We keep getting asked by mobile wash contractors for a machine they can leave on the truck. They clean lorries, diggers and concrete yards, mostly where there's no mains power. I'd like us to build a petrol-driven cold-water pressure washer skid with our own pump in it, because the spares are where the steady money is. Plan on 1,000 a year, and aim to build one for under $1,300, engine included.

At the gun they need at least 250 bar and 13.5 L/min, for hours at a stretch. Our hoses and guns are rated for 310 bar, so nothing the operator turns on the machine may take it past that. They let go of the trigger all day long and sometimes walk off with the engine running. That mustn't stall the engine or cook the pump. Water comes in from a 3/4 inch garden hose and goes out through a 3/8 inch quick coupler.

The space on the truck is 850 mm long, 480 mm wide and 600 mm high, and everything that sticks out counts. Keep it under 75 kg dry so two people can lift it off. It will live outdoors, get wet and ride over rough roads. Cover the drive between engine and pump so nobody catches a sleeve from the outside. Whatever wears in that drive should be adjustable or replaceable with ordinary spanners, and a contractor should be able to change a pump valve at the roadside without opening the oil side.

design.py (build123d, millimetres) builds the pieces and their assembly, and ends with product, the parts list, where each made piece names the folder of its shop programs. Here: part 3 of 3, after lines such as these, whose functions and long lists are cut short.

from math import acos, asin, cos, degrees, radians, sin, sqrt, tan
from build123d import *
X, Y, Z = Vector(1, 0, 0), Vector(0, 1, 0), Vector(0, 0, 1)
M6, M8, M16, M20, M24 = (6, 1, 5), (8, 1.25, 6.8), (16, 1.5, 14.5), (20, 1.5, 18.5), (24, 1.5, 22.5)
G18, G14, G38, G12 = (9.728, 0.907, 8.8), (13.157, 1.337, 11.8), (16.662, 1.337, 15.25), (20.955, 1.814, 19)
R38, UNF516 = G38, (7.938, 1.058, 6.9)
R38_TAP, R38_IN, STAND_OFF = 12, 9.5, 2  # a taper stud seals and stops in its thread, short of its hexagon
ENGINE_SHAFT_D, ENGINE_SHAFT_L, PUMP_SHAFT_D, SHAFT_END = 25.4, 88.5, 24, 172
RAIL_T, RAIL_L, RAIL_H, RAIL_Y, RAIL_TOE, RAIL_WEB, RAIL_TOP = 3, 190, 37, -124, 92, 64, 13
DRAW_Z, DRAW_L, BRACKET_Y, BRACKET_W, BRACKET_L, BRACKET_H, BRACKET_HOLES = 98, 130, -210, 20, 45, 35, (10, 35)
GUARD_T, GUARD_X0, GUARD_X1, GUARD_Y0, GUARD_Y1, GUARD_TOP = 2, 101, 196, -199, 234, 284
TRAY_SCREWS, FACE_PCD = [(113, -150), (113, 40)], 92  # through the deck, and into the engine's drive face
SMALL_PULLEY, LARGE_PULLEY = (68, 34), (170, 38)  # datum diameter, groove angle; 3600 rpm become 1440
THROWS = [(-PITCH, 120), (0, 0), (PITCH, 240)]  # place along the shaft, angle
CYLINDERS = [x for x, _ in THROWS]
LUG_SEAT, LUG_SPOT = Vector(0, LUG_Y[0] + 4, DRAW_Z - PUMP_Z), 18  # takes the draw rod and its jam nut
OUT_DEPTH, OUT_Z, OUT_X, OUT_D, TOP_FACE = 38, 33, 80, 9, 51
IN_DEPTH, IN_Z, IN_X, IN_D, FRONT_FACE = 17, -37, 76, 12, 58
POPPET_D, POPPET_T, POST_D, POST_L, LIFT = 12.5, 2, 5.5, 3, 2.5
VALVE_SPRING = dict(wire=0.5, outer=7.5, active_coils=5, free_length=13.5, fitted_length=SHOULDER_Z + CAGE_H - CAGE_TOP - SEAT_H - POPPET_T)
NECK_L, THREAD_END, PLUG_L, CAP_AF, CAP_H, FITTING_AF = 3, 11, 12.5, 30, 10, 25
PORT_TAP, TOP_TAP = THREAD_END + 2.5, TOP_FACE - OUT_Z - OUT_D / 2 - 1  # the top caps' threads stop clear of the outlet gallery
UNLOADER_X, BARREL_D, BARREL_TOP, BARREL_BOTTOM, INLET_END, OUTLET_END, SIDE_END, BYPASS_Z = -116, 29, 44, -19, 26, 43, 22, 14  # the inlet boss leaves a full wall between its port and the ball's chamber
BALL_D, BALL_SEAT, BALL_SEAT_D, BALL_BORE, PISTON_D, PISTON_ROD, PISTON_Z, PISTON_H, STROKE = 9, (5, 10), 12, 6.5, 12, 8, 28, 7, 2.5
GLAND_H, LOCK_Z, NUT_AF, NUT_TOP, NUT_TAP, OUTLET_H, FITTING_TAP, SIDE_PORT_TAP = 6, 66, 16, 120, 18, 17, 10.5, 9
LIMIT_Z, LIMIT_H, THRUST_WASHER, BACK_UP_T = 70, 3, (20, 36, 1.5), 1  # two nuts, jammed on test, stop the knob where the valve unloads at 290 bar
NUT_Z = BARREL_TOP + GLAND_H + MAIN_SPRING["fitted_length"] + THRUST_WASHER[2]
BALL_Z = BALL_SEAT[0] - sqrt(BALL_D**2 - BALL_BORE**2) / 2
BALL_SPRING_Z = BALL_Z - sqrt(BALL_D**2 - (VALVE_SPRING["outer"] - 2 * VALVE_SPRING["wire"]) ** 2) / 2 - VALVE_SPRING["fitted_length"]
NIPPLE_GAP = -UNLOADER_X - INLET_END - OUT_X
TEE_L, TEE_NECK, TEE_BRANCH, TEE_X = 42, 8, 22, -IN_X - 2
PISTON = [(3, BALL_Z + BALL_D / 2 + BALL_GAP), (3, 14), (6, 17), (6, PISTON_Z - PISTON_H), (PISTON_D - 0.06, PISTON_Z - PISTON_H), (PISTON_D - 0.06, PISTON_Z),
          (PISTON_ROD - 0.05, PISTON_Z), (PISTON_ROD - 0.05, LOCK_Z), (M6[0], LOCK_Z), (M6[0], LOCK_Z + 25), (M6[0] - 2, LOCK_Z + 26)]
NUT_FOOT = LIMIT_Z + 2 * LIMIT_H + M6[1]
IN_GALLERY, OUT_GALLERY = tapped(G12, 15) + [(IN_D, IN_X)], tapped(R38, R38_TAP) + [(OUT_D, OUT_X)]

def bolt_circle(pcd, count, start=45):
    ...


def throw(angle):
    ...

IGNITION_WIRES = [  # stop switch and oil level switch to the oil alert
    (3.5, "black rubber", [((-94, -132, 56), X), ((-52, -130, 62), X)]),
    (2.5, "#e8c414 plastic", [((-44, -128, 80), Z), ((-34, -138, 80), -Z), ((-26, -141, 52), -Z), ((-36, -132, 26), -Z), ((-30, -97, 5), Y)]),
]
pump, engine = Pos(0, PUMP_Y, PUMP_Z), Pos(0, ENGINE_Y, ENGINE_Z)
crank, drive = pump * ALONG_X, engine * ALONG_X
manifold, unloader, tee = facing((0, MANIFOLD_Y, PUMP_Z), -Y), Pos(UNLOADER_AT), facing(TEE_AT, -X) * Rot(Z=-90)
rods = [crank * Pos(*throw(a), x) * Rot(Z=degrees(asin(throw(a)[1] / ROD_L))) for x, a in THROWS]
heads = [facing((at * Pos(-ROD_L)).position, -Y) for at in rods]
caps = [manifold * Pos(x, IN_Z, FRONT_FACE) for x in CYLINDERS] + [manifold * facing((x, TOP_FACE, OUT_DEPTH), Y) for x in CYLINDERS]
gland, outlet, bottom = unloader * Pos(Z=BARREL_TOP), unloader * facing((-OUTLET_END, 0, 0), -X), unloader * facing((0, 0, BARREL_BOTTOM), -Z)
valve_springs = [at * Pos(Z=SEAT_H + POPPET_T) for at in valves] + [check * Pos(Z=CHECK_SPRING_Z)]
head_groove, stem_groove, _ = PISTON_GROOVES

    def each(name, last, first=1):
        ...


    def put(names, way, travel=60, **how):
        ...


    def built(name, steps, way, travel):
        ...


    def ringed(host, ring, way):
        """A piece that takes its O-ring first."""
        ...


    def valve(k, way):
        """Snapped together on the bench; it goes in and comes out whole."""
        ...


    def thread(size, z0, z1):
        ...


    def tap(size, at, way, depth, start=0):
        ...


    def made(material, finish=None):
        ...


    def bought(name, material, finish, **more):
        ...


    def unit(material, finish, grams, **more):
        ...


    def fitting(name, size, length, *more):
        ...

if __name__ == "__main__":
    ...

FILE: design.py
    def tapered(name, material, finish, *more):
        return bought(name, material, finish, threads=[thread(R38, STAND_OFF, -R38_IN), *more])

    def seal(name, material="rubber NBR"):
        return bought(name, material, "black rubber")

    BRASS, STAINLESS, IRON = made("brass C360", "brass"), made("stainless steel 303", "stainless steel"), made("cast iron", "blackened steel")
    HARDENED = made("stainless steel 420", "stainless steel")
    shop = {
        "Base": made("mild steel S235", "#565d61 paint"), "Draw bracket": made("mild steel S235", "black paint"),
        "Rail": made("mild steel S235", "zinc steel"), "Gusset": made("mild steel S235", "zinc steel"),
        "Guard tray": made("aluminium 5052-H32", "aluminium"), "Guard cover": made("aluminium 5052-H32", "aluminium"), "Engine pulley": IRON, "Pump pulley": IRON,
        "Crankcase": made("aluminium A356", "black paint"), "Rear cover": made("aluminium A356", "black paint"),
        "Blind cover": made("aluminium 6061-T6", "black paint"), "Seal cover": made("aluminium 6061-T6", "black paint"),
        "Crankshaft": made("alloy steel 42CrMo4", "steel"), "Connecting rod": made("aluminium A380", "aluminium"), "Rod cap": made("aluminium A380", "aluminium"),
        "Wrist pin": made("case-hardening steel 16MnCr5", "steel"), "Crosshead": HARDENED,
        "Manifold": made("brass CW617N", "brass"), "Seal case": BRASS, "Valve cap": BRASS, "Valve seat": HARDENED, "Poppet": HARDENED, "Check poppet": STAINLESS,
        "Valve spring": made("stainless steel 304", "stainless steel"), "Valve cage": made("acetal (POM)", "white plastic"), "Inlet tee": BRASS,
        "Unloader body": made("brass CW617N", "brass"), "Ball seat": HARDENED, "Ball plug": BRASS, "Piston": HARDENED, "Gland": BRASS, "Outlet fitting": BRASS,
        "Main spring": made("spring steel", "blackened steel"), "Adjusting nut": BRASS, "Knob": made("PA6", "black plastic"),
    }
    standard = {
        "Foot bolt": "ISO4017 M8x35", "Foot washer": "ISO7089 M8", "Foot nut": "ISO7040 M8", "Pump screw": "ISO4017 M8x18", "Bracket bolt": "ISO4017 M8x18", "Deck nut": "ISO7040 M8",
        "Draw rod": f"ROD M8x{DRAW_L}", "Draw washer": "ISO7089 M8", "Draw nut": "ISO4032 M8", "Engine bolt": "ISO4017 M10x40", "Engine washer": "ISO7089 M10", "Engine nut": "ISO7040 M10",
        "Clinch nut": "CLINCH M6", "Guard screw": "ISO4017 M6x12", "Limit nut": "ISO4035 M6",
        "Tray screw": "ISO4017 M6x16", "Tray nut": "ISO7040 M6", "Bushing washer": "DIN137 M6", "Bushing screw": "ISO4017 M6x20",
        "Rear screw": "ISO4762 M6x18", "Cover screw": "ISO4762 M6x16", "Rod screw": "ISO4762 M6x30", "Plunger bolt": "ISO4017 M6x60",
        "Manifold bolt": "ISO4017 M8x70", "Ball": "BALL 9", "Cover O-ring": "ORING 62x2", "Case O-ring": "ORING 29.5x1.5", "Seat O-ring": "ORING 13x2", "Check O-ring": "ORING 7x1.5",
        "Cap O-ring": "ORING 22x2", "Port O-ring": "ORING 18x2", "Plug O-ring": "ORING 14x2", "Piston O-ring": "ORING 9.5x1.5", "Stem O-ring": "ORING 5.5x1.5",
    }
    RED, BLACK = "#b3121f paint", "black plastic"
    motor = {
        "Engine": unit("aluminium", "aluminium", 16400, threads=[tap(UNF516, (GUARD_X0, y, z), -X, 20) for y, z in bolt_circle(FACE_PCD, 4)]),
        "Engine shaft": unit("steel", "blackened steel", 8000), "Fan shroud": unit("steel", RED, 1200), "Stop switch": unit("PA6", "#d81e2a plastic", 40),
        "Starter cover": unit("steel", RED, 900), "Starter bolt": unit("steel", "zinc steel", 3), "Starter grip": unit("PA6", BLACK, 60), "Fuel tank": unit("steel", "#ecebe4 paint", 1900),
        "Fuel cap": unit("steel", "chrome", 120), "Air cleaner": unit("PP", BLACK, 800), "Carburettor": unit("aluminium", "aluminium", 35), "Throttle": unit("steel", "zinc steel", 120),
        "Choke": unit("PA6", "light grey plastic", 10), "Muffler": unit("steel", "black paint", 2100), "Oil alert": unit("PA6", BLACK, 40),
    }
    pieces = {**{name: {"folder": name.lower().replace(" ", "_"), **how} for name, how in shop.items()}, **{name: {"bought": size} for name, size in standard.items()}, **motor,
        "Foot": seal("rubber machine foot 64 x 38", "rubber NR"), "Belt": seal("cogged V-belt XPZ 900", "rubber CR"),
        "Rail bolt": bought("carriage bolt ISO 8678 M8x20", "steel", "zinc steel", threads=[thread(M8, -RAIL_T, -20)]),
        "Tray bolt": bought("hexagon bolt 5/16-24 UNF x 5/8", "steel", "zinc steel", threads=[thread(UNF516, 0, -15.9)]),
        **{f"{name} bushing": bought(f"split taper bushing type H, bore {d}", "steel", "blackened steel") for name, d in (("Engine", ENGINE_SHAFT_D), ("Pump", PUMP_SHAFT_D))},
        "Rod dowel": bought("hollow dowel 8 x 6.3 x 8", "steel", "steel"), "Manifold washer": bought("hardened washer ISO 7092 M8", "steel", "zinc steel"),
        **{name: bought(f"wedge lock washer DIN 25201-4 M{d}, wide", "steel", "zinc steel") for name, d in (("Lock washer", 8), ("Guard washer", 6))},
        "Thrust washer": bought("PTFE-faced thrust washer ISO 6525 20 x 36 x 1.5", "steel", "steel"),
        **{f"{name} back-up ring": bought(f"split PTFE back-up ring {d:g} x {d + 2.5:g} x 1", "PTFE", "white plastic", flexible=True) for name, d in (("Piston", head_groove[0]), ("Stem", stem_groove[0]))},
        "Engine key": bought("parallel key 6.35 x 6.35 x 36", "steel", "steel"), "Pump key": bought("parallel key DIN 6885 A 8 x 7 x 36", "steel", "steel"),
        "Rear O-ring": seal("O-ring NBR 139 x 2.5"), "Shaft seal": seal("shaft seal NBR 28 x 47 x 7"), "Oil seal": seal("rod oil seal NBR 16 x 32 x 7"),
        "Low pressure seal": seal("U-cup seal NBR 20 x 28 x 5"), "Packing": seal("fabric NBR V-packing with head ring 20 x 30 x 7, 350 bar"),
        **dict.fromkeys(["Bearing cone", "Bearing cup"], bought("tapered roller bearing 30206", "bearing steel 100Cr6", "steel")),
        "Oil cap": bought("vented oil cap G3/8", "PA6", BLACK, threads=[thread(G38, 0, -8)]), "Oil cap top": bought("vented oil cap G3/8", "PA6", "#d9dc3c plastic"),
        "Sight glass": fitting("oil sight glass G1/2", G12, 9), "Drain plug": fitting("hexagon plug G1/4", G14, 9),
        "Flinger": bought("stainless washer 10 x 22 x 1", "stainless steel 304", "stainless steel"), "Copper washer": bought("copper sealing washer 6 x 12 x 1", "copper", "copper"),
        "Plunger": bought("alumina ceramic plunger 20 x 55", "ceramic", "white plastic", grams=55),
        "Bearing shim": bought("shim ring DIN 988 52 x 65", "steel", "steel"),  # a pack, picked for 0.05 of end play; one ring of 0.5
        "Stem pin": bought("slotted spring pin ISO 8752 3 x 16", "stainless spring steel 301", "stainless steel"),
        "Support ring": bought("stainless washer 21 x 37 x 3", "stainless steel 304", "stainless steel"),
        "Outlet plug": tapered("hexagon plug, R3/8 taper thread", "brass", "brass"), "Inlet plug": fitting("hexagon plug G1/2", G12, 10), "Tee plug": fitting("socket plug G1/8", G18, 7),
        "Nipple": tapered("hexagon nipple, R3/8 taper threads, 350 bar", "stainless steel 316", "stainless steel", thread(R38, NIPPLE_GAP - STAND_OFF, NIPPLE_GAP + R38_IN)),
        "Coupler": tapered("quick coupler 3/8 inch, R3/8 taper thread, 300 bar", "brass", "brass"),
        "Thermal valve": fitting("thermal relief valve G1/4, 60 C", G14, 6.5), "Thermal spout": bought("thermal relief valve G1/4, 60 C", "PA6", BLACK),
        "Inlet swivel": fitting("garden hose swivel 3/4 inch with strainer", G38, 8), "Swivel grip": bought("garden hose swivel 3/4 inch with strainer", "PP", BLACK),
        "Barb": fitting("push-on hose barb 1/2 inch, G1/4", G14, 6.5), "Barb collar": bought("push-on hose barb 1/2 inch, G1/4", "PP", "#f2b90f plastic"),
        "Tee washer": bought("flat brass washer 21.5 x 32 x 2", "brass", "brass"), "Cable tie": bought("cable tie 3.6", "PA6", BLACK, flexible=True),
        "Bypass hose": bought("push-on hose 1/2 inch, 20 bar", "rubber NBR", "black rubber", flexible=True),
    }
    for name in ("Plunger bolt", "Ball"):
        pieces[name].update(material="stainless steel 420" if name == "Ball" else "stainless steel 304", finish="stainless steel")
    for name in ("Foot bolt", "Foot washer", "Foot nut"):
        pieces[name]["finish"] = "blackened steel"
    pieces["Cover screw"]["finish"] = "zinc steel"
    plugged = lambda size, at, way, depth=PORT_TAP: tap(size, at, way, depth, NECK_L)
    for name, threads in {
        **{name: [thread(size, -NECK_L, -THREAD_END)] for name, size in (("Valve cap", M24), ("Gland", M20), ("Outlet fitting", M20), ("Ball plug", M16))},
        "Manifold": [*[plugged(M24, (x, IN_Z, FRONT_FACE), -Z) for x in CYLINDERS], *[plugged(M24, (x, TOP_FACE, OUT_DEPTH), -Y, TOP_TAP) for x in CYLINDERS], tap(G12, (-IN_X, IN_Z, IN_DEPTH), X, IN_GALLERY[0][1])],
        "Unloader body": [plugged(M20, (0, 0, BARREL_TOP), -Z), plugged(M20, (-OUTLET_END, 0, 0), X), plugged(M16, (0, 0, BARREL_BOTTOM), Z)],
        "Crankcase": [tap(M8, LUG_SEAT, Y, 15)], "Inlet tee": [thread(G12, -3, -12)], "Piston": [thread(M6, LOCK_Z + 2, PISTON[-1][1])], "Adjusting nut": [tap(M6, (0, 0, NUT_FOOT), Z, NUT_TAP)],
    }.items():
        pieces[name]["threads"] = threads

    THREE, SIX = (1, 2, 3), range(1, 7)
    VALVES = [*[f"inlet valve {k}" for k in THREE], *[f"outlet valve {k}" for k in THREE]]
    way_of = lambda at: at.z_axis.direction
    point = lambda at, z=0: (at * Pos(Z=z)).position
    engine_parts = [f"{name}-1" for name in motor] + each("Starter bolt", 3, 2)
    crank_room = {f"{name}-{k}": [0, -18 - throw(a)[0], 0] for k, (_, a) in enumerate(THROWS, 1) for name in ("Connecting rod", "Crosshead", "Wrist pin")}
    water_end = [
        put("Manifold-1", Z),
        *[step for k, at in enumerate(caps, 1) for step in valve(k, way_of(at)) + ringed(f"Valve cap-{k}", f"Cap O-ring-{k}", way_of(at))],
        put(each("Packing", 3), Y),
        *[step for k in THREE for step in built(f"seal {k}", [put(f"Seal case-{k}", Y), put(f"Case O-ring-{k}", -Y), put(f"Low pressure seal-{k}", Y)], Y, 40)],
        put("Outlet plug-1, Inlet plug-1", X, 30),
    ]
    pump_steps = [
        put("Crankcase-1", Z), put(each("Oil seal", 3), -Y),
        *[step for k in THREE for step in built(f"slider {k}", [put(f"Crosshead-{k}", Y), put(f"Connecting rod-{k}", Y), put(f"Wrist pin-{k}", X, 40)], Y, 200)],
        {"put": ["Crankshaft-1"], "path": [[0, 6.5, 0], [180, 0, 0]], "aside": crank_room},
        *[step for k, at in zip(THREE, rods) for step in built(f"cap {k}", [put(f"Rod cap-{k}", Y), put(each("Rod dowel", 2 * k, 2 * k - 1), -at.x_axis.direction, 20)], at.x_axis.direction, 80)],
        *[put(each("Rod screw", 2 * k, 2 * k - 1), at.x_axis.direction, 100) for k, at in zip(THREE, rods)],
        put("Bearing cone-1, Bearing cup-1", -X), put("Bearing cone-2, Bearing cup-2", X, 130), put("Bearing shim-1", -X), put("Bearing shim-2", X, 110),
        *ringed("Blind cover-1", "Cover O-ring-1", -X), put(each("Cover screw", 4), -X),
        *built("seal cover", [put("Seal cover-1", X), put("Cover O-ring-2", -X), put("Shaft seal-1", -X)], X, 110), put(each("Cover screw", 8, 5), X),
        *ringed("Rear cover-1", "Rear O-ring-1", Y), put(each("Rear screw", 4), Y), put("Sight glass-1, Drain plug-1", Y),
        *[put(each(name, 3), -Y, 90) for name in ("Flinger", "Plunger", "Copper washer", "Plunger bolt", "Support ring")],
        *built("water end", water_end, -Y, 60), put(each("Manifold washer", 8), -Y), put(each("Manifold bolt", 8), -Y, 90),
        put("Oil cap-1, Oil cap top-1", Z, 30), put("Draw rod-1", -Y, 40), put("Draw nut-3", -Y, 130),
        *[step for k in (1, 2) for step in built(f"rail {k}", [put(f"Rail-{k}", Z), put(each("Gusset", 4 * k - 2, 4 * k - 3), Z), put(each("Gusset", 4 * k, 4 * k - 1), -Z)], -Z, 60)],
        put(each("Lock washer", 4), -Z), put(each("Pump screw", 4), -Z),
    ]
    unloader_steps = [
        put("Unloader body-1", Z), put("Ball seat-1", -Z), put("Ball-1", -Z), put("Valve spring-8", -Z), *ringed("Ball plug-1", "Plug O-ring-1", -Z),
        *built("piston", [put("Piston-1", Z), put("Piston O-ring-1", -Z, 30), put("Piston back-up ring-1", -Z, 30), put("Stem O-ring-1", Z), put("Stem back-up ring-1", Z)], Z, 60), *ringed("Gland-1", "Port O-ring-1", Z),
        put("Stem pin-1", X, 25), put("Limit nut-1", Z, 30), put("Limit nut-2", Z, 30), put("Main spring-1", Z),
        *built("knob", [put("Adjusting nut-1", Z), put("Thrust washer-1", -Z, 30), put("Knob-1", Z, 80)], Z, 60),
        *ringed("Check poppet-1", "Check O-ring-1", -X), put("Valve spring-7", -X), *ringed("Outlet fitting-1", "Port O-ring-2", -X), put("Coupler-1", -X, 20), put("Thermal valve-1, Thermal spout-1", -Y, 20), put("Barb-1, Barb collar-1", Y, 20),
    ]
    tee_steps = [put("Inlet tee-1", Z), put("Tee washer-1", X, 20), put("Tee plug-1", -Y, 20), put("Inlet swivel-1, Swivel grip-1", -X, 20), put("Barb-2, Barb collar-2", Y, 20)]

    def pumping(turned):
        """The engine's angle and the valves' lifts when the crank has turned so far."""
        lifts = {f"{side} valve {k}": round(LIFT * max(0, j * sin(radians(a - turned))), 1) for k, (_, a) in enumerate(THROWS, 1) for side, j in (("outlet", 1), ("inlet", -1))}
        return {"engine": round(turned * LARGE_PULLEY[0] / SMALL_PULLEY[0]), **lifts}

    product = {
        "name": "Belt-drive pressure washer skid",
        "yearly": 1000,
        "pieces": pieces,
        "bodies": {
            "frame": ["Base-1"],
            "engine shaft": ["Engine shaft-1", "Engine key-1", "Engine bushing-1", "Engine pulley-1", *each("Bushing washer", 2), *each("Bushing screw", 2)],
            "crank": ["Crankshaft-1", *each("Bearing cone", 2), "Pump key-1", "Pump bushing-1", "Pump pulley-1", *each("Bushing washer", 4, 3), *each("Bushing screw", 4, 3)],
            **{f"rod {k}": [f"Connecting rod-{k}", f"Rod cap-{k}", *each("Rod dowel", 2 * k, 2 * k - 1), *each("Rod screw", 2 * k, 2 * k - 1)] for k in THREE},
            **{f"plunger {k}": [f"{name}-{k}" for name in ("Crosshead", "Wrist pin", "Flinger", "Plunger", "Copper washer", "Plunger bolt")] for k in THREE},
            **{name: [f"Poppet-{k}"] for k, name in zip(SIX, VALVES)}, "hose check": ["Check poppet-1", "Check O-ring-1"],
            "piston": ["Piston-1", "Stem pin-1", "Piston O-ring-1", "Piston back-up ring-1", "Stem O-ring-1", "Stem back-up ring-1", *each("Limit nut", 2)],
            "knob": ["Adjusting nut-1", "Thrust washer-1", "Knob-1"], "ball": ["Ball-1"],
        },
        # Every pipe thread takes anaerobic sealant, and screws in tapped holes take thread locker; plain threads
        "joins": [
            *[[f"Gusset-{k + 1}", f"Rail-{k // 4 + 1}", "weld"] for k in range(8)],  # MIG fillets on the inner side
            *[[f"Wrist pin-{k}", f"Crosshead-{k}", "press"] for k in THREE], *[[name, "Crankcase-1", "press"] for name in each("Oil seal", 3)],
            *[[name, "Crankshaft-1", "press"] for name in each("Bearing cone", 2)], *[[name, "Guard tray-1", "press"] for name in each("Clinch nut", 4)],
            *[[name, "Bypass hose-1", "press"] for name in each("Barb", 2)],
            *[[name, "Bypass hose-1", "tie"] for name in each("Cable tie", 2)],
            *[[f"Valve cage-{k}", f"Valve seat-{k}", "snap"] for k in SIX], *[[f"Rod dowel-{k}", f"Rod cap-{(k + 1) // 2}", "press"] for k in SIX],
            ["Engine bushing-1", "Engine shaft-1", "clamp"], ["Pump bushing-1", "Crankshaft-1", "clamp"],  # their screws draw the slit bushings into the tapers
            ["Shaft seal-1", "Seal cover-1", "press"], ["Ball seat-1", "Unloader body-1", "press"], ["Stem pin-1", "Piston-1", "press"],
            ["Knob-1", "Adjusting nut-1", "press"],  # on a knurl; the hexagon below it takes the torque
        ],
        # With its rail bolts eased the pump slides 18.5 either way, to the ends of the slots; it stands clamped here
        "joints": [
            {"name": "engine", "type": "hinge", "on": "frame", "moves": "engine shaft", "at": point(drive), "axis": X},
            {"name": "crank", "type": "hinge", "on": "frame", "moves": "crank", "at": point(crank), "axis": X},
            *[{"name": f"rod {k}", "type": "hinge", "on": "crank", "moves": f"rod {k}", "at": point(at), "axis": X} for k, at in zip(THREE, rods)],
            *[{"name": f"plunger {k}", "type": "slide", "on": "frame", "moves": f"plunger {k}", "at": point(at), "axis": -Y} for k, at in zip(THREE, heads)],
            *[{"name": name, "type": "slide", "on": "frame", "moves": name, "at": point(at), "axis": way_of(at), "range": [0, LIFT], "holds_by": "load"} for name, at in zip(VALVES + ["hose check"], valve_springs)],
            {"name": "unload", "type": "slide", "on": "frame", "moves": "piston", "at": point(unloader, PISTON_Z), "axis": -Z, "range": [0, STROKE], "holds_by": "load"},
            {"name": "ball", "type": "slide", "on": "frame", "moves": "ball", "at": point(unloader, BALL_Z), "axis": -Z, "range": [0, STROKE]},
            {"name": "pressure", "type": "screw", "on": "piston", "moves": "knob", "at": point(unloader, NUT_FOOT), "axis": -Z, "pitch": M6[1], "range": [-17 * 360, 360], "comes_out": True,
             "holds_by": ["Main spring-1", "Thrust washer-1"]},
        ],
        "loops": [{"between": [f"rod {k}", f"plunger {k}"], "at": point(at), "axis": X} for k, at in zip(THREE, heads)],
        "couples": [{"follows": "crank", "drive": "engine", "between": ["Pump pulley-1", "Engine pulley-1"], "belt": "Belt-1"}],  # three belts share the pull
        "followers": [{"joint": "ball", "between": ["Ball-1", "Piston-1"], "toward": -1}],

        "stops": [
            *[{"joint": name, "at": at, "between": [f"Poppet-{k}", f"{stop}-{k}"]} for k, name in zip(SIX, VALVES) for at, stop in ((0, "Valve seat"), (LIFT, "Valve cage"))],
            *[{"joint": "hose check", "at": at, "between": ["Check poppet-1", stop]} for at, stop in ((0, "Unloader body-1"), (LIFT, "Outlet fitting-1"))],
            {"joint": "unload", "at": 0, "between": ["Piston-1", "Gland-1"]}, {"joint": "unload", "at": STROKE, "between": ["Piston-1", "Unloader body-1"]},
            {"joint": "pressure", "at": 360, "between": ["Adjusting nut-1", "Limit nut-2"]},
        ],
        "springs": [
            *[{"copy": f"Valve spring-{k}", "from": [name, point(at)], "to": ["frame", point(at, VALVE_SPRING["fitted_length"])]} for k, (name, at) in enumerate(zip(VALVES + ["hose check"], valve_springs), 1)],
            {"copy": "Valve spring-8", "from": ["frame", point(unloader, BALL_SPRING_Z)], "to": ["ball", point(unloader, BALL_SPRING_Z + VALVE_SPRING["fitted_length"])]},
            {"copy": "Main spring-1", "from": ["frame", point(gland, GLAND_H)], "to": ["knob", point(unloader, NUT_Z - THRUST_WASHER[2])]},
        ],
        "cables": [{"d": d, "finish": finish, "through": [["frame", (engine * Pos(at)).position, list(way)] for at, way in run]} for d, finish, run in IGNITION_WIRES],

        "order": [
            put("Base-1", Z), put(each("Foot", 4), -Z), put(each("Foot washer", 4), -Z), put(each("Foot bolt", 4), -Z), put(each("Foot washer", 8, 5), Z), put(each("Foot nut", 4), Z),
            put("Draw bracket-1", Z), put(each("Lock washer", 6, 5), -Z, 25), put(each("Bracket bolt", 2), -Z, 25),
            put(engine_parts, Z, 100),
            *[{"put": [f"{name}-{k}", f"{name}-{k + 2}"], "path": [Z * lift, way * 250]} for name, lift in (("Engine washer", 5), ("Engine bolt", 43)) for k, way in ((1, -Y), (2, Y))],
            put(each("Engine nut", 4), -Z, 20),
            *built("pump", pump_steps, Z, 50), *[{"put": each("Rail bolt", k + 1, k), "path": [Z * 25, way * 100]} for k, way in ((1, -X), (3, X))], put(each("Deck nut", 4), -Z, 20),
            put("Draw washer-1", -Y), put("Draw nut-1", -Y), put("Draw nut-2", -Y),
            *built("tray", [put("Guard tray-1", Z), put(each("Clinch nut", 2), -Z, 10), {"put": each("Clinch nut", 4, 3), "path": [X * -10, Z * 40, X * 60]}], X, 100),
            put(each("Tray bolt", 4), X, 120), {"put": each("Tray screw", 2), "path": [Z * 40, X * 120]}, put(each("Tray nut", 2), -Z, 20),
            put("Engine key-1, Pump key-1", Y, 10), put("Engine pulley-1, Pump pulley-1", X, 100), put("Engine bushing-1, Pump bushing-1", X),
            put(each("Bushing washer", 4), X), put(each("Bushing screw", 4), X),
            {"put": each("Belt", 3), "in_place": "wound"},  # laid in with the pump slid toward the engine, then tensioned
            put("Guard cover-1", Z, 220), put(each("Guard washer", 2), Z), put(each("Guard screw", 2), Z), put(each("Guard washer", 4, 3), X), put(each("Guard screw", 4, 3), X),
            put("Nipple-1", -X), *built("unloader", unloader_steps, -X, 60), *built("inlet", tee_steps, -X, 60),
            {"put": ["Bypass hose-1"], "in_place": "wound"},  # pushed on both barbs and coiled
            {"put": each("Cable tie", 2), "in_place": "tied"},
        ],
        "show": [
            {"move": {"pressure": 360}, "seconds": 1},
            *[{"move": {**pumping(a), "hose check": LIFT}, "seconds": 0.3, "steady": True} for a in range(60, 721, 60)],  # spraying
            *[{"move": {**pumping(a), "hose check": 0, "unload": STROKE}, "seconds": 0.3, "steady": True} for a in range(780, 1081, 60)],  # trigger let go
        ],
        "spec": {
            "size": [None, None, 510], "grams": 64000, "mates": [["Manifold-1", "G1/2"]],
            "loads": [{"in": "Manifold-1", "bar": 290}, {"in": "Unloader body-1", "bar": 290}, {"joint": "crank", "newton_metres": 57}],  # peaks as the unloader trips; it sprays at 275 bar and 52 Nm, 8.2 kW at the engine
            "flows": [{"of": "water", "bar": 290, "in": point(tee, TEE_L + 25), "out": point(outlet, OUTLET_H + 30), "bore": 5,
                       "open": {"inlet valve 2": LIFT, "outlet valve 2": LIFT, "hose check": LIFT}, "shut": {"hose check": 0}}],
        },
    }
